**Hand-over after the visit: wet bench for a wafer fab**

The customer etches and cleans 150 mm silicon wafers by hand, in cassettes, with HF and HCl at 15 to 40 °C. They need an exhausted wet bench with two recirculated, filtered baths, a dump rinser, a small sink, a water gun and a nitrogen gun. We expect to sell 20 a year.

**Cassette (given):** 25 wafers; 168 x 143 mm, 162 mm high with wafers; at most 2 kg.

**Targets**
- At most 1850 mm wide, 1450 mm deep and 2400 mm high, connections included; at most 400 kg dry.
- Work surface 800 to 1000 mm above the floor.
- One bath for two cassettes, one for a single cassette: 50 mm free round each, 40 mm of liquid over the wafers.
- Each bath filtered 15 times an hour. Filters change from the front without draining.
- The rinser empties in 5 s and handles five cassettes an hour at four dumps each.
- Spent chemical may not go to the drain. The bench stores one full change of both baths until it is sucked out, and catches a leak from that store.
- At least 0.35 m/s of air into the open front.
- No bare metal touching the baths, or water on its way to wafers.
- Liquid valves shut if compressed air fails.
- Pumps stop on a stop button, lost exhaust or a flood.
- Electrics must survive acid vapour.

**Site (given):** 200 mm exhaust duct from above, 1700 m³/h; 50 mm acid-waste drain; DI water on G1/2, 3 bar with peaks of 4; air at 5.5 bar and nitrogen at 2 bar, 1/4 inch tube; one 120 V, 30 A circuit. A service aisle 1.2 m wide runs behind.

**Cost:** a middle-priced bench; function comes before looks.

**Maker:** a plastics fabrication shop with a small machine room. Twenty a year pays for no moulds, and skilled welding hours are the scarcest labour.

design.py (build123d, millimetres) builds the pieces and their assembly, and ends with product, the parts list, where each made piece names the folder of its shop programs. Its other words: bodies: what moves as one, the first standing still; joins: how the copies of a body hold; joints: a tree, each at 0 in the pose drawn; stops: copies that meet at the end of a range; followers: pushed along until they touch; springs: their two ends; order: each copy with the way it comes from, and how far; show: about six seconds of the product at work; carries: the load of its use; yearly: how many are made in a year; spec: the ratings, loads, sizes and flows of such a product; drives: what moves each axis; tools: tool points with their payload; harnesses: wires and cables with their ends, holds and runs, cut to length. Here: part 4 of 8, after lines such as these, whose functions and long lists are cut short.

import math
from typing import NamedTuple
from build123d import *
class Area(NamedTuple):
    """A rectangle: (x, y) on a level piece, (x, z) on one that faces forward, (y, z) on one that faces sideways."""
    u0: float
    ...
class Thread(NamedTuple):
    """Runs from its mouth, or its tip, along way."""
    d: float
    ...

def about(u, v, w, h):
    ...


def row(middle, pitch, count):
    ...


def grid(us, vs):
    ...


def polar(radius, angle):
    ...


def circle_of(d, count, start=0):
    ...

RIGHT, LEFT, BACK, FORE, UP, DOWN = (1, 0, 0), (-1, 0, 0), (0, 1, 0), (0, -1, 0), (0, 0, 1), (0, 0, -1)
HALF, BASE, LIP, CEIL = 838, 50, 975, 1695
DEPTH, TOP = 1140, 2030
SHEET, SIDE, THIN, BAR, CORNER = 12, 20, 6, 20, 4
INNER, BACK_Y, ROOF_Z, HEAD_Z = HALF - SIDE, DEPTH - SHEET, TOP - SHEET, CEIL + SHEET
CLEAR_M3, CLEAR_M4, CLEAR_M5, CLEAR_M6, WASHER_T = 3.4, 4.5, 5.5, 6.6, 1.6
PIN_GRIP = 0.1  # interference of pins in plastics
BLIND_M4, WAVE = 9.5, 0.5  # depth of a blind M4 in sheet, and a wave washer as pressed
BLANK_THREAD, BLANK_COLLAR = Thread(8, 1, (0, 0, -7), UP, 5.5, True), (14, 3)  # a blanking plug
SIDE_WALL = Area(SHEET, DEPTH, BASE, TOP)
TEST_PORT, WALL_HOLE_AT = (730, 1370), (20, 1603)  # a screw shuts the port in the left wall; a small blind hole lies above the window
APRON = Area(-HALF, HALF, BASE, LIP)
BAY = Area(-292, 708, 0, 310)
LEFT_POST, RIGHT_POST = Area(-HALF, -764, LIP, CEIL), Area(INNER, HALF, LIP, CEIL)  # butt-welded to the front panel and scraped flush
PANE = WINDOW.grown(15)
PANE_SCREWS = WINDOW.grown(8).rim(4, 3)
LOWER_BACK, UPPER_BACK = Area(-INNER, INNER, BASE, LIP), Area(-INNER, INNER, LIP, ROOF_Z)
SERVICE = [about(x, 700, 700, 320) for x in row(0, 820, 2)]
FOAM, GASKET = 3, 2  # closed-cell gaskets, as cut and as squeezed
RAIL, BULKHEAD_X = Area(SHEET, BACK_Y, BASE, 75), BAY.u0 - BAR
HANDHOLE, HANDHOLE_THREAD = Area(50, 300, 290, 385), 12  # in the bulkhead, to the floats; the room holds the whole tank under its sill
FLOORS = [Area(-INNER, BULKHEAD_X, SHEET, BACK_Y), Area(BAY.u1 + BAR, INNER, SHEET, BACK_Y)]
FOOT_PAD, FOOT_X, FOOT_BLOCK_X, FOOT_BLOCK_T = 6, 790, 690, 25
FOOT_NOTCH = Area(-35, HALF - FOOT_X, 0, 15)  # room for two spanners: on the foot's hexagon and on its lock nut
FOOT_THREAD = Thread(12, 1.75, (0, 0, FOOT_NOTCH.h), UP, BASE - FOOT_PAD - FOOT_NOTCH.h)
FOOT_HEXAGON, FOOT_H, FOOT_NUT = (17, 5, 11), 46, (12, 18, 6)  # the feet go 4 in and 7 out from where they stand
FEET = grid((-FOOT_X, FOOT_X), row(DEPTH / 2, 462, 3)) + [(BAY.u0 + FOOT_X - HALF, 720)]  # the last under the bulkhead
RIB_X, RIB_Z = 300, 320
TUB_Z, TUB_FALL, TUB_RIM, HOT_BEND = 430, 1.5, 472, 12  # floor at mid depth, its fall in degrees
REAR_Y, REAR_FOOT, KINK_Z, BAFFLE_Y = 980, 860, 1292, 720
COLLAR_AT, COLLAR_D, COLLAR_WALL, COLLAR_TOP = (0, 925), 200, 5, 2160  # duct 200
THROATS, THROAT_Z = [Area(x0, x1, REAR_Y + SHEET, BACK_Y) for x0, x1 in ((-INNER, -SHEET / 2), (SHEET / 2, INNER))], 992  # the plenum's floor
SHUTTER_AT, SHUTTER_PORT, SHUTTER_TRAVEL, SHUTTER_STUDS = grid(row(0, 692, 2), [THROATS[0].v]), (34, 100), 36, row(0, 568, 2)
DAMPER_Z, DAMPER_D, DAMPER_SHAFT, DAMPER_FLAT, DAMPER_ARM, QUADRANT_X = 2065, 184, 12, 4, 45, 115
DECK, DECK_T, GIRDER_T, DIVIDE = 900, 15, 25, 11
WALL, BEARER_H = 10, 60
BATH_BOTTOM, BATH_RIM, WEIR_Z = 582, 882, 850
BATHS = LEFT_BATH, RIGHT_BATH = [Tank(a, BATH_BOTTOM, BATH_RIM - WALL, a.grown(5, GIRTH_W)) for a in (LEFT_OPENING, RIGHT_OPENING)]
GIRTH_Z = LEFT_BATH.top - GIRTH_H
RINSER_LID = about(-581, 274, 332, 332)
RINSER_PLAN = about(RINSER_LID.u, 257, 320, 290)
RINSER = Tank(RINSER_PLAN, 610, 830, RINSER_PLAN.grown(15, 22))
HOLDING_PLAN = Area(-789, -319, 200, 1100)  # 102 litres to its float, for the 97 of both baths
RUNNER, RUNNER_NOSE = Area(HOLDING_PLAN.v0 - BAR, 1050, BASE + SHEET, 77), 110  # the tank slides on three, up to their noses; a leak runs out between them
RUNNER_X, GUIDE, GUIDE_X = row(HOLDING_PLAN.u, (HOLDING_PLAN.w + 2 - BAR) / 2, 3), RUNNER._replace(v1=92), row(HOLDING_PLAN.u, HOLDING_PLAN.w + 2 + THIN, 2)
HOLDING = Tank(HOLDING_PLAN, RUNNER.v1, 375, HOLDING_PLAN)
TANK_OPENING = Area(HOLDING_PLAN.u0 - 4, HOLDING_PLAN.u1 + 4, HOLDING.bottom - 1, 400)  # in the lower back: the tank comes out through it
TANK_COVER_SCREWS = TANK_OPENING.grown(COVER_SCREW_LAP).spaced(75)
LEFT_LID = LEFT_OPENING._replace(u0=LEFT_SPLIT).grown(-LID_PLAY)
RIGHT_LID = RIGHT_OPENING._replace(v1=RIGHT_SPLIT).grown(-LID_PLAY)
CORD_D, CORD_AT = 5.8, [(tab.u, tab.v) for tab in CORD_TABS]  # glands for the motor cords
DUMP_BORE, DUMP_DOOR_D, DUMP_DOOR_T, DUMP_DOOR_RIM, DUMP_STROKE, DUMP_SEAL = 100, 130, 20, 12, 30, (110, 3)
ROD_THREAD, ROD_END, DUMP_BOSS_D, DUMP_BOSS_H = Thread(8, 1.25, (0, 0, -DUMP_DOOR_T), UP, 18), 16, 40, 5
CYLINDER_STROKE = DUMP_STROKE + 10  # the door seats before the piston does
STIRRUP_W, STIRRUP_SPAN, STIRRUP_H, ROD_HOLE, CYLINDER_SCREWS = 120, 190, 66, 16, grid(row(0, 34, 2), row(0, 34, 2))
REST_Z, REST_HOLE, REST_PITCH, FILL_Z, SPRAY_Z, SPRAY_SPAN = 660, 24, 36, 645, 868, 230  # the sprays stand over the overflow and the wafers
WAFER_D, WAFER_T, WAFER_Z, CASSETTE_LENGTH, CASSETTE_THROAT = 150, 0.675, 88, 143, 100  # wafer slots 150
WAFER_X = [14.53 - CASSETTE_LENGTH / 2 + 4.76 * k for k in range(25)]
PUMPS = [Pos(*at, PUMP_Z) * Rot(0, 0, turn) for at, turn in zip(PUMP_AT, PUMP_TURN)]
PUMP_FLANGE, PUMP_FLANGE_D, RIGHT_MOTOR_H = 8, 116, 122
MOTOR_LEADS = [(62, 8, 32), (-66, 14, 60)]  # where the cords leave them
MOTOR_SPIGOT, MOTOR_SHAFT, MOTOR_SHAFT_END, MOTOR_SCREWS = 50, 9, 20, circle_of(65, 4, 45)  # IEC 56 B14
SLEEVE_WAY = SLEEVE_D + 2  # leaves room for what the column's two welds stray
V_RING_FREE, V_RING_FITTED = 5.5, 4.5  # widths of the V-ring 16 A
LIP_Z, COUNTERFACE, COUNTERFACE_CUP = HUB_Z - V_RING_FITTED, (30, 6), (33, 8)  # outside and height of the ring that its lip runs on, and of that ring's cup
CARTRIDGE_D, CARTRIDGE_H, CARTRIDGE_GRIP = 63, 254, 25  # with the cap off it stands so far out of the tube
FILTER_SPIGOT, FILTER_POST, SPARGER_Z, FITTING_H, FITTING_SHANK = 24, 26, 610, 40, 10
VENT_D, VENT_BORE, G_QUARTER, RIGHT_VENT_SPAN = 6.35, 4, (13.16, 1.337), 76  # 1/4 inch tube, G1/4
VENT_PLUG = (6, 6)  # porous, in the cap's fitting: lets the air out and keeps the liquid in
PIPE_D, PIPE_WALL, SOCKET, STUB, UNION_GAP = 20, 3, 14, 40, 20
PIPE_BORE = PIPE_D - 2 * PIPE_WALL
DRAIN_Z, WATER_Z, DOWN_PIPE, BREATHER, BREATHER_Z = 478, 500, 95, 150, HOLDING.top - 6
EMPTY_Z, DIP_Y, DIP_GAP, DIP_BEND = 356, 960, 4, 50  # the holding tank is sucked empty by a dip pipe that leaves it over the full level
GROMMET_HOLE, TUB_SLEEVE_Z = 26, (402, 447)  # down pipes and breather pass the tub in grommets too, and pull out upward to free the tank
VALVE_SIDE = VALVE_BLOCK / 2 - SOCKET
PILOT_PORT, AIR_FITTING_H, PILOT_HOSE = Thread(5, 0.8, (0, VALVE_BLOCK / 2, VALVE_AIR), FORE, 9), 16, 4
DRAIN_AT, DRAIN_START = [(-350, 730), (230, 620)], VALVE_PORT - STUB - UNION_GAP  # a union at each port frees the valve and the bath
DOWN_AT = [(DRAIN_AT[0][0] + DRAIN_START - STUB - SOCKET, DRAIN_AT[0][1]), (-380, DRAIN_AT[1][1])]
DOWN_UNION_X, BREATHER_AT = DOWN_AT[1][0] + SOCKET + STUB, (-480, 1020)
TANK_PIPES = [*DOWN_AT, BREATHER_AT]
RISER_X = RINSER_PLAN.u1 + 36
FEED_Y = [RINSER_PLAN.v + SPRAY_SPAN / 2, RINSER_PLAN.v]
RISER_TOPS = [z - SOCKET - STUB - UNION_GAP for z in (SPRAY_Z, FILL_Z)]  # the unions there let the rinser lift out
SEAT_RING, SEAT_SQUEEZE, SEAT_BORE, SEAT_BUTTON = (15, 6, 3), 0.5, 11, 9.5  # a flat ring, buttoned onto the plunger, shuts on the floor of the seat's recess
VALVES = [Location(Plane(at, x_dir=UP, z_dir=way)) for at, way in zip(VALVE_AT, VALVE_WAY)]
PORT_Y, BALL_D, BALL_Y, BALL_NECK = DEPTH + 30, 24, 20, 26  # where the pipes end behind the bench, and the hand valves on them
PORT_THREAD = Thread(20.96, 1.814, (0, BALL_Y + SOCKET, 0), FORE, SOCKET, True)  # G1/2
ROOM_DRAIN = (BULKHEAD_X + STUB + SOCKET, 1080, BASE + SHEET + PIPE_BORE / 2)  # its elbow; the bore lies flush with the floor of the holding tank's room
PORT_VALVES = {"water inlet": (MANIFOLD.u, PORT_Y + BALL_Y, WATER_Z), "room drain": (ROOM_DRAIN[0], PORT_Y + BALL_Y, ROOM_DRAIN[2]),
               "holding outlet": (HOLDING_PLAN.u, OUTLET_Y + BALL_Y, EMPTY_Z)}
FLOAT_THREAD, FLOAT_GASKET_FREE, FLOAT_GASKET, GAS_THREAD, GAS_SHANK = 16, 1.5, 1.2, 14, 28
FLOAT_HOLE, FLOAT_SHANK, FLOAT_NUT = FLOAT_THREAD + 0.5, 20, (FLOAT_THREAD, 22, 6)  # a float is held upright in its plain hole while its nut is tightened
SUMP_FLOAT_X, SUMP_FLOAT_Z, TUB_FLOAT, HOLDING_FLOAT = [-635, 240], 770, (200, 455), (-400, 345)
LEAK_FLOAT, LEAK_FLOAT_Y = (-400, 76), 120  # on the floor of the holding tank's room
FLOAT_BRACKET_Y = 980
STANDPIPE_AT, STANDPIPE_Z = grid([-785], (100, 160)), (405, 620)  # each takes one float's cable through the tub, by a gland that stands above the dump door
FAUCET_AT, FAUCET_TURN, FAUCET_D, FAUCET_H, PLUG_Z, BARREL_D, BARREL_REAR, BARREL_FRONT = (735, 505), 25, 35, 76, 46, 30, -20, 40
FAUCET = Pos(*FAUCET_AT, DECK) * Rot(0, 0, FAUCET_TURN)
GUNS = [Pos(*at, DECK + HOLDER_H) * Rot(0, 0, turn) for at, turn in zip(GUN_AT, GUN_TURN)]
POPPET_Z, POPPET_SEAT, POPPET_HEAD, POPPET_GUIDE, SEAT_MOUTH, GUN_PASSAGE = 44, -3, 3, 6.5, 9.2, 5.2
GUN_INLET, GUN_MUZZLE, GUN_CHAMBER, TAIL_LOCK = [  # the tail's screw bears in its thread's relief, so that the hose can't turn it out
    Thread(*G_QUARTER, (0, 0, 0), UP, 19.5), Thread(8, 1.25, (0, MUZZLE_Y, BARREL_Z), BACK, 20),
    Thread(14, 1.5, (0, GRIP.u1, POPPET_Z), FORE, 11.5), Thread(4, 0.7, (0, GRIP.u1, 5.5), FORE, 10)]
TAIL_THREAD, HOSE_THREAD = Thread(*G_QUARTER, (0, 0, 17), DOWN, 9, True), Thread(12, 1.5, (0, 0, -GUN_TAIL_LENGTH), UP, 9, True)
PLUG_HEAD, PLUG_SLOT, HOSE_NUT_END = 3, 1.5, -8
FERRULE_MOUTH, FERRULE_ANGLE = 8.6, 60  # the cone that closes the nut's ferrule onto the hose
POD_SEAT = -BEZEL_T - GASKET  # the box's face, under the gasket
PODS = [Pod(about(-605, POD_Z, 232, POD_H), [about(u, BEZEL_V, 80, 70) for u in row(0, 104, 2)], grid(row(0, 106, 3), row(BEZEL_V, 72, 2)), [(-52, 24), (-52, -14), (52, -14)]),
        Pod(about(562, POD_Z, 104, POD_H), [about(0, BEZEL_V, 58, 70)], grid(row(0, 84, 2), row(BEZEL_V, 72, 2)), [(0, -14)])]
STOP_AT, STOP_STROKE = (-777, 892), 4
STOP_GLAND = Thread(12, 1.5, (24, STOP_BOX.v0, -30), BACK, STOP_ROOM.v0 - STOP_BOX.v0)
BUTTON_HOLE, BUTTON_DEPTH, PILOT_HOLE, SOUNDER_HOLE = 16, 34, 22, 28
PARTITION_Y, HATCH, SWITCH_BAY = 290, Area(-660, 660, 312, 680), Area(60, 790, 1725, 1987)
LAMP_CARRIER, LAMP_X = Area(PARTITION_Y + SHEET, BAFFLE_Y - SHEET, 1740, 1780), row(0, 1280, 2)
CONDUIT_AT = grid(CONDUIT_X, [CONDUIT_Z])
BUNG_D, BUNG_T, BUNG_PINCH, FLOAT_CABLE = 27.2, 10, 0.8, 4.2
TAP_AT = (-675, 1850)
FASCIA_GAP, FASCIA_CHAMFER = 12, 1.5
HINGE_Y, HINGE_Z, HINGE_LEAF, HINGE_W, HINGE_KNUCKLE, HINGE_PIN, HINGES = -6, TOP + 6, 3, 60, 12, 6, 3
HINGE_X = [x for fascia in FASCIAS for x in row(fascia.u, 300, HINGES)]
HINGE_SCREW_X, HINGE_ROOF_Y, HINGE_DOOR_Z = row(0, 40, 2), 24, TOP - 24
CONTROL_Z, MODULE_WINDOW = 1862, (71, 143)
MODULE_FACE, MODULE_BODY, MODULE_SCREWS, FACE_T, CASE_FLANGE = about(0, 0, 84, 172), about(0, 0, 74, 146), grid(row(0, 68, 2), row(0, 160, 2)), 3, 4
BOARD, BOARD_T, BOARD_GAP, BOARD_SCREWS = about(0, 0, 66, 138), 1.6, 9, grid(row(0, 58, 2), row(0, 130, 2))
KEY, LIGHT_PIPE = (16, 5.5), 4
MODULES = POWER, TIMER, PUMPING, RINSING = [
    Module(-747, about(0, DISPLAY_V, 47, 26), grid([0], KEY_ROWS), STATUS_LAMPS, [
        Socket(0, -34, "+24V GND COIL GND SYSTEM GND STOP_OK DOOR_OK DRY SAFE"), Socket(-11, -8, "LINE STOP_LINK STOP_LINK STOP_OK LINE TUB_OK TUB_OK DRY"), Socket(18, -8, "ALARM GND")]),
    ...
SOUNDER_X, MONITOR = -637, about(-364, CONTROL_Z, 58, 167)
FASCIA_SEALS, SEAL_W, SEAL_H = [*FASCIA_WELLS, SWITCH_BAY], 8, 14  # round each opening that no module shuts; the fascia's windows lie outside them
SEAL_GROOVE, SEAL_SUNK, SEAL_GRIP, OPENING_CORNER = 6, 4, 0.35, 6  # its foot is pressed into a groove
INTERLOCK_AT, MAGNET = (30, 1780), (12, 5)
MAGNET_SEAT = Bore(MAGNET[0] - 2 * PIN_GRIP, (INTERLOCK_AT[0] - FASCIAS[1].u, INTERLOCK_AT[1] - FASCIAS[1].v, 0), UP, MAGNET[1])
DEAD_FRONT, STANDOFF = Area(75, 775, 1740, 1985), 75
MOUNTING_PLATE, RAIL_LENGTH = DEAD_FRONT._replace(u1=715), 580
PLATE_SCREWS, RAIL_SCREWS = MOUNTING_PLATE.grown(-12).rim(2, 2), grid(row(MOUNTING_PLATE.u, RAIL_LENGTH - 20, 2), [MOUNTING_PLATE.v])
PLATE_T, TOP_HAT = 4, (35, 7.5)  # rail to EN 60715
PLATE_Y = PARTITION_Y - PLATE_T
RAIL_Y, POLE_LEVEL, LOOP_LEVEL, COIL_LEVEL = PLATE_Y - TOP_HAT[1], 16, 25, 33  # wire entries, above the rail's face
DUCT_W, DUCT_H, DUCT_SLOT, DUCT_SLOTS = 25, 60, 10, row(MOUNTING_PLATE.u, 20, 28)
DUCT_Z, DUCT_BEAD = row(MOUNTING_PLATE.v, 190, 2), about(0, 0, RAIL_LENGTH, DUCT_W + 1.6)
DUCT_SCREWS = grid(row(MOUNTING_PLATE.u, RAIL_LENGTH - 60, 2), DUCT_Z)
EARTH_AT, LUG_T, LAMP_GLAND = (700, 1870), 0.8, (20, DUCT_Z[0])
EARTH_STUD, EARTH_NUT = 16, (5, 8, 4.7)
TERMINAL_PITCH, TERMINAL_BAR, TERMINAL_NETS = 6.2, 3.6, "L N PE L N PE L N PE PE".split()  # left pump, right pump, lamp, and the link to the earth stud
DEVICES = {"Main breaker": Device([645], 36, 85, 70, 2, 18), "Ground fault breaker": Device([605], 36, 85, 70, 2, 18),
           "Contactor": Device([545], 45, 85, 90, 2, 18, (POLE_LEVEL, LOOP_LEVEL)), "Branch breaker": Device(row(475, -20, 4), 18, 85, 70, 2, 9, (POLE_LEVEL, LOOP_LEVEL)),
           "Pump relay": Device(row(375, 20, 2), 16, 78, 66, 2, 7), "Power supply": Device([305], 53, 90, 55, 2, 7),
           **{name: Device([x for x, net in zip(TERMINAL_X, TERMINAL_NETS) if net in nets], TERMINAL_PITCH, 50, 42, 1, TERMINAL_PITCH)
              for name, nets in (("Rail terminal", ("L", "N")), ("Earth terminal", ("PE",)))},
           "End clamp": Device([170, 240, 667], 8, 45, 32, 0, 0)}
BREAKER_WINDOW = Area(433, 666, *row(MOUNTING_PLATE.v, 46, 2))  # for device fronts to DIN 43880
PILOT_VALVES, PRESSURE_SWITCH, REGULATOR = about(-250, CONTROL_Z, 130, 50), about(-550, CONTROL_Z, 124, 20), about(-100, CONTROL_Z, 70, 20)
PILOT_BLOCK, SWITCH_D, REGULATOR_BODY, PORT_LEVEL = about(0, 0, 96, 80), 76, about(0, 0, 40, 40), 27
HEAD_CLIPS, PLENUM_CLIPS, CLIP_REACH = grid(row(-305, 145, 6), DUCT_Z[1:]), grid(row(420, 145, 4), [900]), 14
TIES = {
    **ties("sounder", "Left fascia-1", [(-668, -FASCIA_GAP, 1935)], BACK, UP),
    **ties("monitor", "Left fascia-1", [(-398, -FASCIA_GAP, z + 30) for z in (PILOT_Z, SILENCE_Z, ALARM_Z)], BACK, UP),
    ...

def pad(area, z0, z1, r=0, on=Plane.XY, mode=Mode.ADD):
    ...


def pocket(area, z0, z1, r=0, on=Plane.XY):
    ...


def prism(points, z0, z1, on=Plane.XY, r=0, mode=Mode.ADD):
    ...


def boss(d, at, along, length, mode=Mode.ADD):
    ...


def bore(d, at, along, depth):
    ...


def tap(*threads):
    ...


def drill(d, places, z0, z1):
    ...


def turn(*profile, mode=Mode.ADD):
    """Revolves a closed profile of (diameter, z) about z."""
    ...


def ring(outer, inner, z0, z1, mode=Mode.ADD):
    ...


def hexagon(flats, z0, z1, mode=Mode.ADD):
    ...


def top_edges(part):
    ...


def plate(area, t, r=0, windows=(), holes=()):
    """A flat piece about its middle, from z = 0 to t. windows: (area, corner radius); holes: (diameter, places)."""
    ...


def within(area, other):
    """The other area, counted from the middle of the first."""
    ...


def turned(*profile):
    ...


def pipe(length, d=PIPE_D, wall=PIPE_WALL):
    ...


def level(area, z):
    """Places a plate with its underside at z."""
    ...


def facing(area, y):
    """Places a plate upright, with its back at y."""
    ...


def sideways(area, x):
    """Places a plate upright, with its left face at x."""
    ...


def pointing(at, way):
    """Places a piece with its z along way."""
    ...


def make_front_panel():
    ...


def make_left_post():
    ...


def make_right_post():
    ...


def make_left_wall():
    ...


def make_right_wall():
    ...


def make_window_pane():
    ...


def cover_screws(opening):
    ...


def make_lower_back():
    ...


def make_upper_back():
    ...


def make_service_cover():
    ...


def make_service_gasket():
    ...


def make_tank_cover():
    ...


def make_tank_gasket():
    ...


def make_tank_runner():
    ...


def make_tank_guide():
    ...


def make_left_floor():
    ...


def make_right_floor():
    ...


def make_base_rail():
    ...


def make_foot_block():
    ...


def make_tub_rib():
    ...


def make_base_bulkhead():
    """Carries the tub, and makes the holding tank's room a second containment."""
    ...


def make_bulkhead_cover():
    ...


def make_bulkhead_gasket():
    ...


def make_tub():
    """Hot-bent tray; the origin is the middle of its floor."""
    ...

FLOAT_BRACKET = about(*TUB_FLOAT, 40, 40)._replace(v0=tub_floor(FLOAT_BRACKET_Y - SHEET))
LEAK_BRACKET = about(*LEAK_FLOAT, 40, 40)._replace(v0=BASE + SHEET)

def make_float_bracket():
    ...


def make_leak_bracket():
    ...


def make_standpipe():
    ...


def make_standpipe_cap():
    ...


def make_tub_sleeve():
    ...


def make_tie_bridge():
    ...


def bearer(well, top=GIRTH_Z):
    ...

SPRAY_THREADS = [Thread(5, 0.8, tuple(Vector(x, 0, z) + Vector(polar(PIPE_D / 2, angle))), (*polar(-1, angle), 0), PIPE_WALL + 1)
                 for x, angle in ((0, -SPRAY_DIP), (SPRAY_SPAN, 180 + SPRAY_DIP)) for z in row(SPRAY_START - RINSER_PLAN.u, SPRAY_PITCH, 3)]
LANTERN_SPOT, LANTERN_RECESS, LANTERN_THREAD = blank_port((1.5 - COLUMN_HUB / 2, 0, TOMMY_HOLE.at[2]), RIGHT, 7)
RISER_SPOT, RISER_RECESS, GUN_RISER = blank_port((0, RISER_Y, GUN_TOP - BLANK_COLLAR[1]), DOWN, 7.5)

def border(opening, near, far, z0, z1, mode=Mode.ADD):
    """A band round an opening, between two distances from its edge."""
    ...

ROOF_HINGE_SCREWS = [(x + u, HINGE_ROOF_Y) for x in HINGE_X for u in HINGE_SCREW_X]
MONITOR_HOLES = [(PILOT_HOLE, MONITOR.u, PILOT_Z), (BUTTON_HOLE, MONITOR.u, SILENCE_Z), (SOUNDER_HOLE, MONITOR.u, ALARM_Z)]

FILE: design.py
def make_dead_front():
    """Keeps fingers from the live terminals while the breakers are worked."""
    return plate(DEAD_FRONT, FACE_T, CORNER, [(BREAKER_WINDOW, CORNER)], [(CLEAR_M5, PLATE_SCREWS)])


# ======== Bought parts
def pan_screw(d, length):
    across, high = {3: (5.6, 2.4), 4: (8, 3.1), 5: (9.5, 3.7)}[d]
    with BuildPart() as part:
        turn((0, -length), (d, -length), (d, 0), (across, 0), (across, 0.45 * high), (0.6 * across, high), (0, high))
        pocket(about(0, 0, d, d / 5), high / 2, high)
        pocket(about(0, 0, d / 5, d), high / 2, high)
    return part.part


def cap_screw(d, length):
    across, key = {3: (5.5, 2.5), 4: (7, 3), 5: (8.5, 4)}[d]
    with BuildPart() as part:
        turn((0, -length), (d, -length), (d, 0), (across, 0), (across, d), (0, d))
        hexagon(key, 0.45 * d, d, Mode.SUBTRACT)
    return part.part


def hex_bolt(d, length):
    flats, high = {5: (8, 3.5), 6: (10, 4)}[d]
    with BuildPart() as part:
        hexagon(flats, 0, high)
        ring(d, 0, -length, 0)
    return part.part


def set_screw(d, length):
    with BuildPart() as part:
        turn((0, -length), (d - 1, -length), (d, 0.5 - length), (d, 0), (0, 0))
        hexagon(d / 2, -1.5, 0, Mode.SUBTRACT)
    return part.part


def nut(d, flats, high):
    with BuildPart() as part:
        hexagon(flats, 0, high)
        drill(d, [(0, 0)], 0, high)
    return part.part


def make_blanking_plug():
    (collar, high), tip, neck = BLANK_COLLAR, BLANK_THREAD.at[2], BLANK_THREAD.end.Z
    with BuildPart() as part:
        turn((0, tip), (BLANK_THREAD.d, tip), (BLANK_THREAD.d, neck), (BLANK_THREAD.core, neck), (BLANK_THREAD.core, 0), (collar, 0), (collar, high), (0, high))
        hexagon(4, -1, high, Mode.SUBTRACT)
    return part.part


def make_wave_washer():
    return pipe(WAVE, 11, 2.85)


def knurl(root, crest, z0, z1):
    prism([polar((crest, root)[k % 2] / 2, 15 * k) for k in range(24)], z0, z1)


def knurled_pin(d, length, *band):
    """band: where the knurl begins and ends."""
    with BuildPart() as part:
        ring(d, 0, 0, length)
        knurl(d - PIN_GRIP, d + PIN_GRIP, *band)
    return part.part


def barbs(root, crest, tip, pitch, count):
    """Profile of a stem that is pushed in toward -z and holds against a pull."""
    return [point for k in range(count) for point in ((root, tip + k * pitch), (crest, tip + (k + 1) * pitch))] + [(root, tip + count * pitch)]


def o_ring(inside, cord=2):
    with BuildPart() as part:
        Torus((inside + cord) / 2, cord / 2)
    return part.part


def make_seat_ring():
    outside, inside, thick = SEAT_RING
    with BuildPart() as part:
        ring(outside, inside, -thick, 0)
    return part.part


def make_knurled_nut():
    return turned((6, 0), (12, 0), (12, 7.8), (24, 7.8), (24, 13.8), (6, 13.8))


def make_levelling_foot():
    neck = FOOT_HEXAGON[1]
    with BuildPart() as part:
        turn((0, 0), (40, 0), (40, 3), (22, neck), (FOOT_THREAD.d, neck), (FOOT_THREAD.d, FOOT_H), (0, FOOT_H))
        hexagon(*FOOT_HEXAGON)
    return part.part


def motor_face():
    """Spigot, tapped holes and the shaft's way, IEC 56 B14."""
    ring(MOTOR_SPIGOT, 0, -2.5, 0)
    drill(5, MOTOR_SCREWS, 0, 10)
    drill(MOTOR_SHAFT + 0.1, [(0, 0)], -2.5, 16)


def make_left_motor():
    box = Area(-42, 42, 30, 104)
    with BuildPart() as part:
        turn((0, 0), (80, 0), (80, 14), (94, 20), (94, 108), (106, 108), (108, 112), (108, 152), (0, 152))
        fillet(top_edges(part), 14)
        with PolarLocations(48, 24):  # cooling fins
            with Locations((0, 0, 64)):
                Box(8, 2.5, 76)
        with Locations((0, 0, 152)):  # the cowl's air inlet
            with Locations(*[at for at in grid(row(0, 13, 6), row(0, 13, 6)) if math.hypot(*at) < 34]):
                Box(9, 9, 8, mode=Mode.SUBTRACT)
        pad(box.grown(-1.5), 36, 64, 6, Plane.XZ)  # terminal box, its lid and the lid's screws
        pad(box, 64, 72, 6, Plane.XZ)
        for x, z in box.grown(-7).rim(2, 2):
            bore(6.5, (x, -72, z), BACK, 1.5)
            pocket(about(x, z, 5, 1), 69.5, 72, on=Plane.XZ)
        pad(Area(40, 78, -22, 22), 32, 108, 14)  # capacitor housing, and the flange on which it is screwed down
        pad(Area(50, 53, -25, 25), 29, 108)
        motor_face()
    return part.part


PURGE_PORTS = [Location(Plane((*polar(46, -55), z), z_dir=(*polar(1, -55), 0))) for z in (32, 98)]
PURGE_FITTING_H = 14  # nitrogen enters by the lower one and leaves by the upper


def make_right_motor():
    with BuildPart() as part:
        ring(92, 0, 20, RIGHT_MOTOR_H)
        for port in PURGE_PORTS:
            with Locations(port):
                Cylinder(5, 16, mode=Mode.SUBTRACT)
    return part.part


def make_right_motor_flange():
    with BuildPart() as part:
        turn((0, 0), (86, 0), (86, 16), (92, 20), (0, 20))
        motor_face()
    return part.part


def make_right_motor_cap():
    box = Area(-86, -47, -10, 34)
    with BuildPart() as part:
        turn((0, 0), (92, 0), (88, 5), (0, 5))
        drill(14, circle_of(52, 6), 2, 5)
        pad(box.grown(-1), -54, 16, 11)  # junction box, with a seam under its lid
        pad(box, -54, 9, 12)
        pad(box, 10, 16, 12)
        pad(Area(-60, -30, 0, 22), 0, 8)
        boss(15, Vector(MOTOR_LEADS[1]) - (0, 0, RIGHT_MOTOR_H), UP, 12)  # cord grip
    return part.part


def make_purge_fitting():
    with BuildPart() as part:
        ring(10, 0, -6, PURGE_FITTING_H)
        hexagon(16, 0, 8)
        drill(2.5, [(0, 0)], -6, PURGE_FITTING_H)
        drill(PILOT_HOSE, [(0, 0)], 2, PURGE_FITTING_H)
    return part.part


def motor_shaft():
    with BuildPart() as part:
        ring(MOTOR_SHAFT, 0, -MOTOR_SHAFT_END, 16)
        pocket(Area(-5, -4, -5, 5), -MOTOR_SHAFT_END, -4)  # flat for the set screw
    return part.part


def make_v_ring():
    return turned((15.5, 0), (22, 0), (22, -2.6), (27, 0.5 - V_RING_FREE), (26, -V_RING_FREE), (15.5, -3.4))


def make_counterface():
    with BuildPart() as part:
        ring(COUNTERFACE[0], SLEEVE_WAY, -COUNTERFACE[1], 0)
    return part.part


def make_counterface_cup():
    """Drawn as moulded: its bore squeezes it onto the counterface."""
    (inside, seat), (outside, high) = COUNTERFACE, COUNTERFACE_CUP
    return turned((inside, 0), (outside + 0.5, 0), (outside + 0.5, 1.5 - high), (outside - 1, -high), (22, -high), (22, -seat), (inside, -seat))


def make_filter_cartridge():
    return turned((FILTER_POST, 0), (CARTRIDGE_D, 0), (CARTRIDGE_D, CARTRIDGE_H), (0, CARTRIDGE_H), (0, CARTRIDGE_H - THIN), (FILTER_POST, CARTRIDGE_H - THIN))


def tube_fitting(thread, length=FITTING_SHANK, recess=(VENT_PLUG[0] - 2 * PIN_GRIP, VENT_PLUG[1])):
    """recess: diameter and depth of the bore in its threaded end."""
    with BuildPart() as part:
        turn((0, -length), (thread, -length), (thread, 0), (12, 0), (12, 22), (16, 22), (16, FITTING_H - 4), (11, FITTING_H), (0, FITTING_H))
        hexagon(22, 0, 14)
        drill(VENT_BORE, [(0, 0)], -length, FITTING_H)
        bore(VENT_D, (0, 0, FITTING_H), DOWN, 12)
        bore(recess[0], (0, 0, -length), UP, recess[1])
    return part.part


def make_air_fitting():
    with BuildPart() as part:
        turn((2, -4), (5, -4), (5, 0), (9, 0), (9, AIR_FITTING_H - 3), (6, AIR_FITTING_H - 3), (6, AIR_FITTING_H - 1), (9, AIR_FITTING_H - 1), (9, AIR_FITTING_H), (2, AIR_FITTING_H))
        hexagon(10, 0, 5)
        drill(2.5, [(0, 0)], -4, AIR_FITTING_H)
        drill(PILOT_HOSE, [(0, 0)], 4, AIR_FITTING_H)
    return part.part


def make_spray_nozzle():
    shank = SPRAY_THREADS[0]
    with BuildPart() as part:
        turn((0, -shank.length), (shank.d, -shank.length), (shank.d, 0), (7, 0), (7, 7), (5, 9), (0, 9))
        hexagon(8, 0, 4)
        drill(2.5, [(0, 0)], -shank.length, 6)
        drill(1.2, [(0, 0)], 6, 9)
        pocket(about(0, 0, 8, 1.4), 7.5, 9)  # spreads the jet to a fan
    return part.part


def make_hose_nut():
    """With its ferrule, which seats in the tail's cone before the nut's floor meets the tail."""
    nose = 1.6
    with BuildPart() as part:
        hexagon(16, -2, 8)
        turn((0, HOSE_NUT_END), (10, HOSE_NUT_END), (16, -2), (0, -2))
        drill(HOSE_THREAD.d, [(0, 0)], -1, 8)
        turn((0, -1), (FERRULE_MOUTH, -1), (FERRULE_MOUTH, 0), (FERRULE_MOUTH - 2 * nose * math.tan(math.radians(FERRULE_ANGLE / 2)), nose), (0, nose))
        drill(VENT_D, [(0, 0)], HOSE_NUT_END, nose)
    return part.part


def elbow(d, socket):
    """Socket elbow with mouths toward +x and -z."""
    with BuildPart() as part:
        Box(d + 8, d + 8, d + 8)
        fillet(part.edges().filter_by(Axis.Y), 3)
        for way in (RIGHT, DOWN):
            boss(d + 7, (0, 0, 0), way, 2 * socket)
        for way, inside in ((RIGHT, d - 6), (DOWN, d - 5)):
            bore(inside, Vector(way) * -(d / 2 - 3), way, socket + d / 2)
            bore(d, Vector(way) * socket, way, socket)
    return part.part


def make_pipe_cap():
    return turned((PIPE_D, -SOCKET), (27, -SOCKET), (27, 5), (0, 5), (0, 0), (PIPE_D, 0))

def make_port_valve():
    """About its ball, with the socket in front."""
    mouth, length = (0, -BALL_Y - SOCKET, 0), 2 * (BALL_Y + SOCKET)
    with BuildPart() as part:
        boss(38, (0, -16, 0), BACK, 32)
        chamfer(part.edges().filter_by(GeomType.CIRCLE), 3)
        boss(28, mouth, BACK, length - PORT_THREAD.length)
        boss(PORT_THREAD.d, *PORT_THREAD[2:5])
        ring(22, 0, 0, BALL_NECK + 4)
        for free in (Area(-12, 12, -12, 0), Area(-12, 0, 0, 12)):  # leaves a quarter of the neck as the handle's stop
            pocket(free, BALL_NECK, BALL_NECK + 4)
        Sphere(BALL_D / 2 + 0.1, rotation=(90, 0, 0), mode=Mode.SUBTRACT)
        bore(PIPE_BORE, mouth, BACK, length)
        bore(PIPE_D, mouth, BACK, SOCKET)
        drill(8.1, [(0, 0)], 0, BALL_NECK + 4)
    return part.part


def make_outlet_valve():
    """A port valve that is clamped on its pipe by a nut, and so comes off."""
    mouth = (0, -BALL_Y - SOCKET, 0)
    with BuildPart() as part:
        add(make_port_valve())
        boss(36, mouth, BACK, SOCKET)
        bore(PIPE_D, mouth, BACK, SOCKET)
        for x, z in circle_of(38, 12):  # the nut's grip
            bore(5, (x, mouth[1], z), BACK, SOCKET)
    return part.part


def make_port_handle():
    """With stem and ball, shut."""
    with BuildPart() as part:
        ring(22, 0, BALL_NECK, BALL_NECK + 14)
        pocket(Area(-12, 12, 0, 12), BALL_NECK, BALL_NECK + 4.5)
        pad(about(0, 0, 50, 12), BALL_NECK + 8, BALL_NECK + 20, 6)
        fillet(top_edges(part), 2)
        ring(8, 0, 0, BALL_NECK + 8)
        Sphere(BALL_D / 2, rotation=(0, 90, 0))
        bore(PIPE_BORE, (-BALL_D / 2, 0, 0), RIGHT, BALL_D)
    return part.part


def make_port_cap():
    return turned((PORT_THREAD.d, -12), (30, -12), (30, 5), (0, 5), (0, 0), (PORT_THREAD.d, 0))


def union(d, socket, hub, nut_d):
    """One pipe ends at z = 0, the other above it."""
    top, inside = UNION_GAP + socket, d - 2 * PIPE_WALL
    with BuildPart() as part:
        turn((d, -socket), (hub, -socket), (hub, top), (d, top), (d, UNION_GAP), (inside, UNION_GAP), (inside, 0), (d, 0))
        ring(nut_d, hub, -4, UNION_GAP + 4)
        drill(5, circle_of(nut_d + 2, 12), -4, UNION_GAP + 4)  # the nut's grip
    return part.part


def make_pipe_union():
    return union(PIPE_D, SOCKET, 28, 40)


def make_float_switch():
    with BuildPart() as part:
        turn((0, -70), (13, -70), (13, -36), (8, -36), (8, -FLOAT_SHANK), (FLOAT_THREAD, -FLOAT_SHANK), (FLOAT_THREAD, 0), (0, 0))
        hexagon(22, 0, 8)
    return part.part


def make_pipe_grommet():
    """Drawn as moulded: the pipe squeezes it against its hole."""
    inside, outside = PIPE_D - 0.6, GROMMET_HOLE + 0.4
    return turned((inside + 2, 3), (outside + 6, 3), (outside + 6, 0), (outside, 0), (outside, -WALL), (outside - 2, -WALL - 2), (inside, -WALL - 2), (inside, 1))


def gland(thread, flats, cable):
    with BuildPart() as part:
        turn((0, -8), (thread, -8), (thread, 5.5), (flats + 1.7, 5.5), (flats + 1.7, 16), (thread, 22), (0, 22))
        hexagon(flats, 0, 3.5)
        drill(cable, [(0, 0)], -8, 22)
    return part.part


def push_button():
    with BuildPart() as part:
        pad(about(0, 0, 24, 18), 0, 6, 1)
        pad(about(0, 0, 20, 14), 6, 9, 1)
        turn((0, -BUTTON_DEPTH), (14, -BUTTON_DEPTH), (14, -22), (BUTTON_HOLE, -22), (BUTTON_HOLE, 0), (0, 0))
    return part.part


def make_pilot_lamp():
    return turned((0, -40), (20, -40), (20, -24), (PILOT_HOLE, -24), (PILOT_HOLE, 0), (32, 0), (32, 6), (29, 9), (0, 9))


def make_pilot_lens():
    with BuildPart() as part:
        ring(25, 0, 0, 13)
        fillet(top_edges(part), 5)
    return part.part


def make_sounder():
    with BuildPart() as part:
        turn((0, -34), (26, -34), (26, -24), (SOUNDER_HOLE, -24), (SOUNDER_HOLE, 0), (34, 0), (34, 14), (32, 16), (26, 16), (26, 13), (0, 13))
        for d in (10, 20):
            ring(d, d - 4, 9, 13, Mode.SUBTRACT)
        drill(3, [(0, 0)], 9, 13)
    return part.part


def make_stop_switch():
    return turned((0, -44), (20, -44), (20, -16), (PILOT_HOLE, -16), (PILOT_HOLE, 0), (30, 0), (30, 10), (14.2, 10), (14.2, -8), (0, -8))


def make_stop_button():
    return turned((0, -2), (14, -2), (14, 10 + STOP_STROKE), (40, 10 + STOP_STROKE), (40, 22), (36, 25), (20, 27), (0, 27))


def make_hinge_base():
    """About the pin, which lies along x."""
    seat, cheek = TOP - HINGE_Z, HINGE_W / 4 - 0.2
    with BuildPart() as part:
        pad(Area(-HINGE_W / 2, HINGE_W / 2, 6, 40), seat, seat + HINGE_LEAF)
        for x in (-HINGE_W / 2, HINGE_W / 2 - cheek):
            boss(HINGE_KNUCKLE - 0.2, (x, 0, 0), RIGHT, cheek)
            pad(Area(x, x + cheek, 0, 8), seat, -2)
        boss(HINGE_PIN, (-HINGE_W / 2, 0, 0), RIGHT, HINGE_W)
        drill(CLEAR_M4, grid(HINGE_SCREW_X, [HINGE_ROOF_Y - HINGE_Y]), seat, 0)
    return part.part


def make_hinge_leaf():
    front, neck = -FASCIA_GAP - HINGE_Y, HINGE_W / 4
    with BuildPart() as part:
        pad(Area(-HINGE_W / 2, HINGE_W / 2, front, front + HINGE_LEAF), -40, -7)
        pad(Area(-neck, neck, front, front + HINGE_LEAF), -8, 0)
        boss(HINGE_KNUCKLE - 0.2, (-neck, 0, 0), RIGHT, 2 * neck)
        pad(Area(-neck, neck, 0, HINGE_LEAF), 0, 12)  # stops it at 90 degrees
        bore(HINGE_PIN, (-neck, 0, 0), RIGHT, 2 * neck)
        for x in HINGE_SCREW_X:
            bore(CLEAR_M4, (x, front, HINGE_DOOR_Z - HINGE_Z), BACK, HINGE_LEAF)
    return part.part


def make_fascia_buffer():
    return turned((0, -10), (6.2, -10), (6.2, 0), (20, 0), (16, FASCIA_GAP), (0, FASCIA_GAP))


def fascia_seal(opening):
    middle = within(opening, opening)
    with BuildPart() as part:
        border(middle, 0, SEAL_W, 0, SEAL_H)
        border(middle, SEAL_W - SEAL_GROOVE - SEAL_GRIP, SEAL_W + SEAL_GRIP, 0.5 - SEAL_SUNK, 0)
    return part.part


def make_cable_clip():
    with BuildPart() as part:
        turn((0, -8), *barbs(5, 6 + 2 * PIN_GRIP, -8, 2, 3), (5, 0), (0, 0))
        pad(about(0, 0, 10, 10), 0, CLIP_REACH + 5)
        bore(CORD_D, (-5, 0, CLIP_REACH), RIGHT, 10)
    return part.part


def make_light_pipe():
    shank = LIGHT_PIPE - 0.1
    with BuildPart() as part:
        ring(shank, 0, -10, 0)
        knurl(shank - 0.1, LIGHT_PIPE + 0.15, -2.5, 0)  # crush ribs
    return part.part


def make_key_switch():
    with BuildPart() as part:
        pad(about(0, 0, 6, 6), 0, 3.5)
        ring(3.5, 0, 0, BOARD_GAP)
        pad(about(0, 0, *KEY), BOARD_GAP - 1, BOARD_GAP + FACE_T, 2)
        fillet(top_edges(part), 0.6)
    return part.part


def make_pad_switch():
    with BuildPart() as part:
        pad(about(0, 0, 12, 12), 0, 3.5)
        ring(7, 0, 0, BOARD_GAP)
    return part.part


def make_lamp():
    with BuildPart() as part:
        pad(about(0, 0, 1200, 160), -50, 0, 10)
        pad(about(0, 0, 1304, 60), 0, 2)
        drill(CLEAR_M5, grid(LAMP_X, [0]), 0, 2)
    return part.part


def make_top_hat_rail():
    wide, high = TOP_HAT
    with BuildPart() as part:
        pad(about(0, 0, RAIL_LENGTH, 27), 0, high)
        pad(about(0, 0, RAIL_LENGTH, wide), high - 1, high)
        pocket(about(0, 0, RAIL_LENGTH, 25), 1, high)
        drill(CLEAR_M4, [(x - MOUNTING_PLATE.u, 0) for x, _ in RAIL_SCREWS], 0, 1)
    return part.part


def make_wiring_duct():
    with BuildPart() as part:
        pad(about(0, 0, RAIL_LENGTH, DUCT_W), 0, DUCT_H)
        pad(DUCT_BEAD, DUCT_H - 1.5, DUCT_H)
        pocket(about(0, 0, RAIL_LENGTH, DUCT_W - 3), 1, DUCT_H)
        with Locations(*[(x - MOUNTING_PLATE.u, 0, DUCT_H / 2 + 8) for x in DUCT_SLOTS]):
            Box(DUCT_SLOT, DUCT_BEAD.h, DUCT_H, mode=Mode.SUBTRACT)
        drill(CLEAR_M4, [(x - MOUNTING_PLATE.u, 0) for x, _ in DUCT_SCREWS[::2]], 0, 1)
    return part.part


def make_duct_cover():
    with BuildPart() as part:
        pad(about(0, 0, RAIL_LENGTH, DUCT_W + 4), DUCT_H - 3, DUCT_H + 1.5)
        pocket(about(0, 0, RAIL_LENGTH, DUCT_W), 0, DUCT_H)
        pocket(DUCT_BEAD, DUCT_H - 1.5, DUCT_H)
    return part.part


def rail_device(name, toggle=False, coil=False):
    """Clips over the rail, whose face is z = 0."""
    device = DEVICES[name]
    width, poles = device.width - 0.4 * bool(device.poles), row(0, device.pitch, device.poles)
    with BuildPart() as part:
        pad(about(0, 0, width, device.height), -4, device.shoulder)
        pad(about(0, 0, width, device.height / 2), 0, device.depth)
        chamfer(top_edges(part), 0.8)
        pocket(about(0, 0, width, TOP_HAT[0]), -1, 0)
        pocket(about(0, 0, width, TOP_HAT[0] - 1.2), -4, 0)
        for x, side in grid(poles, (-1, 1)):  # wire entries and their clamping screws
            screw, d = (x, side * 3 * device.height / 8), min(device.pitch - 2, 7)
            for height in device.levels:
                bore(d, (x, side * device.height / 2, height), (0, -side, 0), 1)
            drill(d, [screw], device.shoulder - 2, device.shoulder)
            pocket(about(*screw, d - 1, 0.8), device.shoulder - 3, device.shoulder)
        for x in row(0, device.pitch, 2 * coil):
            bore(4, (x, device.height / 2, COIL_LEVEL), FORE, 1)
        if toggle:
            prism([(-5, device.depth), (7, device.depth), (11, device.depth + 7), (6, device.depth + 9)], 2 - width / 2, width / 2 - 2, Plane.YZ)
    return part.part


def terminal_bar(earthed=False):
    """The current bar of a rail terminal, with a clamping yoke and its screw at each end."""
    device = DEVICES["Rail terminal"]
    with BuildPart() as part:
        pad(about(0, 0, TERMINAL_BAR, device.height - 2), POLE_LEVEL - 3, POLE_LEVEL - 1.5)
        for y in row(0, 3 * device.height / 4, 2):
            pad(about(0, y, TERMINAL_BAR, device.height / 4 - 2), POLE_LEVEL - 3, POLE_LEVEL + 4)
            boss(3.4, (0, y, POLE_LEVEL), UP, device.shoulder - 2 - POLE_LEVEL)
            pocket(about(0, y, 3.2, 0.8), device.shoulder - 3, device.shoulder)
        if earthed:  # its foot bears on the rail
            pad(about(0, 0, TERMINAL_BAR, 8), 0, POLE_LEVEL - 3)
            pad(about(0, 0, TERMINAL_BAR, TOP_HAT[0]), 0, 3)
    return part.part


def terminal_housing(bar):
    with BuildPart() as part:
        add(rail_device("Rail terminal"))
        add(bar, mode=Mode.SUBTRACT)
    return part.part


def wall_plate(area):
    pad(about(0, 0, area.w, area.h), 0, THIN)
    drill(CLEAR_M4, grid(row(0, area.w - 14, 2), [0]), 0, THIN)


def make_pilot_valves():
    with BuildPart() as part:
        wall_plate(PILOT_VALVES)
        pad(PILOT_BLOCK, 0, 38, CORNER)
        for x in row(0, 17, 5):  # valve, solenoid and hand override
            pad(about(x, 0, 15, 74), 38, 56, 1)
            pad(about(x, -22, 15, 30), 56, 62, 1)
            boss(5, (x, 4, 56), UP, 1.5)
        boss(13, (0, PILOT_BLOCK.v1, 20), BACK, 24)  # exhaust silencer
    return part.part


def make_pressure_switch():
    with BuildPart() as part:
        wall_plate(PRESSURE_SWITCH)
        turn((0, 0), (SWITCH_D, 0), (SWITCH_D, 36), (60, 38), (58, 55), (0, 55))
        for way in (LEFT, FORE):  # hose nipple and cable entry
            boss(10, (0, 0, PORT_LEVEL), way, SWITCH_D / 2 + 8)
    return part.part


def make_air_regulator():
    with BuildPart() as part:
        wall_plate(REGULATOR)
        pad(REGULATOR_BODY, 0, PORT_LEVEL + 20, CORNER)
        boss(30, (0, 0, PORT_LEVEL), BACK, 58)  # knob
        boss(34, (0, 0, PORT_LEVEL), FORE, 85)  # filter bowl
        boss(8, (0, 0, PORT_LEVEL), FORE, 97)  # its drain
        turn((0, 47), (14, 47), (14, 54), (40, 54), (40, 74), (36, 74), (36, 72), (0, 72))  # gauge
    return part.part


def make_interlock_magnet():
    d, length = MAGNET
    root = MAGNET_SEAT.d - 0.1
    return turned((0, -length), *barbs(root, d, -length, 2, 2), (root, 0), (0, 0))


def make_interlock_switch():
    with BuildPart() as part:
        ring(12, 0, -28, 9)
        hexagon(17, 0, 4)
    return part.part


STANDOFF_THREADS = Thread(4, 0.7, (0, 0, -12), UP, 12, True), Thread(4, 0.7, (0, 0, STANDOFF), DOWN, 10)


def make_standoff():
    shank, socket = STANDOFF_THREADS
    with BuildPart() as part:
        hexagon(8, 0, STANDOFF)
        boss(shank.d, *shank[2:5])
        tap(socket)
    return part.part


def make_earth_stud():
    return turned((0, -PLATE_T), (5.1, -PLATE_T), (5.1, 0), (5, 0), (5, EARTH_STUD), (0, EARTH_STUD))


CYLINDER_BLOCK, CYLINDER_LENGTH = about(0, 0, 45, 45), CYLINDER_STROKE + 36
CYLINDER_THREADS = [Thread(5, 0.8, (*at, 0), DOWN, 12) for at in CYLINDER_SCREWS]
CYLINDER_PORTS = [Thread(5, 0.8, (0, CYLINDER_BLOCK.v1, z), FORE, 6) for z in (-14, 10 - CYLINDER_LENGTH)]


def make_dump_cylinder():
    with BuildPart() as part:
        pad(CYLINDER_BLOCK, -CYLINDER_LENGTH, 0, 5)
        drill(12.1, [(0, 0)], -20 - DUMP_STROKE, 0)
        tap(*CYLINDER_THREADS, *CYLINDER_PORTS)
    return part.part


def make_dump_rod():
    shoulder = STIRRUP_H - DUMP_DOOR_T
    return turned((0, -20), (12, -20), (12, shoulder), (ROD_THREAD.d, shoulder), (ROD_THREAD.d, shoulder + ROD_END), (0, shoulder + ROD_END))


def make_cassette():
    half = CASSETTE_LENGTH / 2
    with BuildPart() as part:
        prism([(-60, 0), (60, 0), (60, 22), (84, 60), (84, 150), (-84, 150), (-84, 60), (-60, 22)], -half, half, Plane.YZ)
        throat = CASSETTE_THROAT / 2
        prism([(-throat, 0), (throat, 0), (throat, 40), (68, 70), (68, 150), (-68, 150), (-68, 70), (-throat, 40)], 6 - half, half - 6, Plane.YZ, mode=Mode.SUBTRACT)
        for opening in (Area(-throat, throat, 0, 65), Area(-throat, throat, 90, 150)):  # leaves the H-bar
            pocket(opening, -half, 6 - half, on=Plane.YZ)
        with BuildSketch(*[Plane.YZ.offset(x) for x in WAFER_X]):
            with Locations((0, WAFER_Z + 50)):
                SlotCenterToCenter(100, WAFER_D + 2, rotation=90)
        extrude(amount=0.85, both=True, mode=Mode.SUBTRACT)
    return part.part


WAFER_SAG = math.sqrt((WAFER_D + 2) ** 2 - CASSETTE_THROAT ** 2) / 2 - math.sqrt(WAFER_D ** 2 - CASSETTE_THROAT ** 2) / 2


def make_wafer():
    with BuildPart() as part:
        ring(WAFER_D, 0, -WAFER_T / 2, WAFER_T / 2)
        pocket(Area(-40, 40, math.sqrt(WAFER_D ** 2 - 57.5 ** 2) / 2, WAFER_D), -1, 1)  # flat 57.5 long
    return part.part


# ======== Assembly
def each(piece, places):
    return [place * piece for place in places]


def on(frames, *places):
    """The places, once in each of the frames."""
    return [frame * place for frame in frames for place in places]


def rings(frames, inside, z, cord=2):
    return each(o_ring(inside, cord), on(frames, Pos(0, 0, z)))


def at_height(points, z):
    return [Pos(u, v, z) for u, v in points]


def on_wall(points, y, way=FORE):
    return [pointing((x, y, z), way) for x, z in points]


def tank_place(tank):
    return level(tank.plan, tank.bottom)


def tank_ends(tank):
    return [pointing((x, tank.plan.v, tank.bottom), RIGHT) for x in (tank.plan.u0, tank.plan.u1 - WALL)]


def bearers(well, backs, top=GIRTH_Z):
    return [facing(bearer(well, top), y) for y in backs]


FLOATS = [pointing((x, bath.plan.v1, SUMP_FLOAT_Z), BACK) for x, bath in zip(SUMP_FLOAT_X, BATHS)] \
    + on_wall([HOLDING_FLOAT], HOLDING_PLAN.v0)
FLOOD_SWITCHES = on_wall([TUB_FLOAT], FLOAT_BRACKET_Y, BACK) + on_wall([LEAK_FLOAT], LEAK_FLOAT_Y)
STOP_PLACE = pointing((STOP_AT[0], 0, STOP_AT[1]), FORE)
STOP_ENTRY = STOP_PLACE * pointing(STOP_GLAND.at, FORE)
AIR_FITTINGS = on(VALVES, pointing(PILOT_PORT.at, BACK)) + [tank_place(RINSER) * Pos(0, 0, -STIRRUP_H) * pointing(port.at, BACK) for port in CYLINDER_PORTS] \
    + on_wall([TAP_AT], PARTITION_Y)

if __name__ == "__main__":
    FLIP = Rot(180, 0, 0)
    bath_floor, fascia_front, tank_cover, tank_top = BATH_BOTTOM + WALL, -FASCIA_GAP - SHEET, DEPTH + GASKET + WALL, HOLDING.top + WALL
    kink, rinser = Pos(0, REAR_Y, KINK_Z), tank_place(RINSER)
    damper = pointing((*COLLAR_AT, DAMPER_Z), RIGHT)
    plug = FAUCET * pointing((0, 0, PLUG_Z), FORE)
    poppets, gun_plugs = on(GUNS, pointing((0, POPPET_SEAT, POPPET_Z), FORE)), on(GUNS, pointing(GUN_CHAMBER.at, BACK))
    lantern_plugs, passage_plugs = on(PUMPS, pointing(LANTERN_RECESS.at, LEFT)), on(GUNS, Pos(RISER_RECESS.at))
    cassette = level(RINSER_PLAN, REST_Z + THIN)
    pods, modules = [pod.place for pod in PODS], [module.place for module in MODULES]
    hinges = [Pos(x, HINGE_Y, HINGE_Z) for x in HINGE_X]
    leaf_seats = on_wall([(x, HINGE_DOOR_Z) for x, _ in ROOF_HINGE_SCREWS], HINGE_LEAF - FASCIA_GAP, BACK)
    pod_buttons = [pod.place * place for pod in PODS for place in at_height(pod.buttons, POD_SEAT)]
    pilot, silence, alarm = on_wall([hole[1:] for hole in MONITOR_HOLES], fascia_front - FACE_T)
    behind_monitor = Pos(0, 0, -FACE_T - SHEET) * FLIP
    sounder = pointing((SOUNDER_X, fascia_front, CONTROL_Z), FORE)
    rail = {name: on_wall(grid(device.xs, [MOUNTING_PLATE.v]), RAIL_Y) for name, device in DEVICES.items()}
    earth, bungs = pointing((EARTH_AT[0], PLATE_Y, EARTH_AT[1]), FORE), on_wall(CONDUIT_AT, PARTITION_Y, BACK)
    handles = [Pos(LEFT_LID.u, LEFT_LID.v, BATH_RIM + THIN), Pos(RIGHT_LID.u, RIGHT_LID.v, BATH_RIM + THIN) * Rot(0, 0, 90), Pos(RINSER_LID.u, RINSER_LID.v0 + 16, DECK)]
    elbows = at_height(DOWN_AT, DRAIN_Z) + [Pos(RISER_X, y, z) * Rot(0, 0, 180) for y, z in zip(FEED_Y, (SPRAY_Z, FILL_Z))]
    unions = [Pos(RISER_X, y, z) for y, z in zip(FEED_Y, RISER_TOPS)]
    inlet_unions, outlet_unions = at_height(DRAIN_AT, DRAIN_Z + VALVE_SIDE + STUB), on(VALVES[:2], Pos(0, 0, DRAIN_START))
    stubs = on(inlet_unions, Pos(0, 0, -STUB)) + on(outlet_unions + unions + inlet_unions, Pos(0, 0, UNION_GAP)) + on(outlet_unions[:1], Pos(0, 0, -STUB))
    down_union, room_elbow = pointing((DOWN_UNION_X, DOWN_AT[1][1], DRAIN_Z), RIGHT), Location(Plane(ROOM_DRAIN, x_dir=BACK, z_dir=RIGHT))
    stubs += [down_union * Pos(0, 0, -STUB), room_elbow * Pos(0, 0, -SOCKET - STUB)]
    grommets = at_height(TANK_PIPES, tank_top) + at_height(TANK_PIPES, TUB_SLEEVE_Z[1]) + on_wall([(HOLDING_PLAN.u, EMPTY_Z)], tank_cover, BACK)
    ports = [Pos(at) for at in PORT_VALVES.values()]
    shutters = at_height(SHUTTER_AT, THROAT_Z - THIN)
    shutter_studs = on(shutters, *[Pos(u, 0) for u in SHUTTER_STUDS])

    assembly = Compound(children=[
        facing(APRON, SHEET) * make_front_panel(),  # Front panel-1
        facing(LEFT_POST, SHEET) * make_left_post(),  # Left post-1
        facing(RIGHT_POST, SHEET) * make_right_post(),  # Right post-1
        sideways(SIDE_WALL, -HALF) * make_left_wall(),  # Left wall-1
        sideways(SIDE_WALL, INNER) * make_right_wall(),  # Right wall-1
        pointing((-INNER, *TEST_PORT), RIGHT) * pan_screw(5, 18),  # Port screw-1
        sideways(PANE, HALF - THIN) * make_window_pane(),  # Window pane-1
        *each(pan_screw(4, 14), [pointing((HALF, *at), RIGHT) for at in PANE_SCREWS]),  # Window screw
        facing(LOWER_BACK, DEPTH) * make_lower_back(),  # Lower back-1
        facing(UPPER_BACK, DEPTH) * make_upper_back(),  # Upper back-1
        *each(make_service_gasket(), [facing(a, DEPTH + GASKET) for a in SERVICE]),  # Service gasket
        *each(make_service_cover(), [facing(a, DEPTH + GASKET + THIN) for a in SERVICE]),  # Service cover
        *each(pan_screw(5, 18), on_wall([at for a in SERVICE for at in cover_screws(a)], DEPTH + GASKET + THIN, BACK)),  # Cover screw
        facing(TANK_OPENING, DEPTH + GASKET) * make_tank_gasket(),  # Tank gasket-1
        facing(TANK_OPENING, tank_cover) * make_tank_cover(),  # Tank cover-1
        *each(pan_screw(4, 20), on_wall(TANK_COVER_SCREWS, tank_cover, BACK)),  # Tank cover screw
        level(FLOORS[0], BASE) * make_left_floor(),  # Left floor-1
        *each(make_tank_runner(), [sideways(RUNNER, x - BAR / 2) for x in RUNNER_X]),  # Tank runner
        *each(make_tank_guide(), [sideways(GUIDE, x - THIN / 2) for x in GUIDE_X]),  # Tank guide
        level(FLOORS[1], BASE) * make_right_floor(),  # Right floor-1
        sideways(RAIL, BAY.u1) * make_base_rail(),  # Base rail-1
        pointing((BULKHEAD_X, 0, BASE), RIGHT) * make_base_bulkhead(),  # Base bulkhead-1
        sideways(HANDHOLE, BAY.u0) * make_bulkhead_gasket(),  # Bulkhead gasket-1
        sideways(HANDHOLE, BAY.u0 + GASKET) * make_bulkhead_cover(),  # Bulkhead cover-1
        *each(pan_screw(5, 18), [pointing((BAY.u0 + GASKET + THIN, *at), RIGHT) for at in cover_screws(HANDHOLE)]),  # Bulkhead screw
        *each(make_foot_block(), [Pos(x, y, FOOT_PAD) * Rot(0, 0, 180 * (x == -FOOT_X)) for x, y in FEET]),  # Foot block
        *each(make_levelling_foot(), at_height(FEET, 0)),  # Levelling foot
        *each(nut(*FOOT_NUT), on(at_height(FEET, FOOT_PAD + FOOT_NOTCH.h), FLIP)),  # Foot nut
        pointing((RIB_X, 0, RIB_Z), RIGHT) * make_tub_rib(),  # Tub rib-1
        Pos(0, DEPTH / 2, TUB_Z) * make_tub(),  # Tub-1
        facing(FLOAT_BRACKET, FLOAT_BRACKET_Y) * make_float_bracket(),  # Float bracket-1
        facing(LEAK_BRACKET, LEAK_FLOAT_Y + SHEET) * make_leak_bracket(),  # Leak bracket-1
        *each(make_standpipe(), at_height(STANDPIPE_AT, STANDPIPE_Z[0])),  # Standpipe
        *each(make_standpipe_cap(), at_height(STANDPIPE_AT, STANDPIPE_Z[1])),  # Standpipe cap
        *each(gland(12, 15, FLOAT_CABLE), at_height(STANDPIPE_AT, STANDPIPE_Z[1] + THIN)),  # Standpipe gland
        *each(make_tub_sleeve(), at_height(TANK_PIPES, TUB_SLEEVE_Z[0])),  # Tub sleeve
        *each(make_tie_bridge(), [tie.place for tie in TIES.values()]),  # Tie bridge
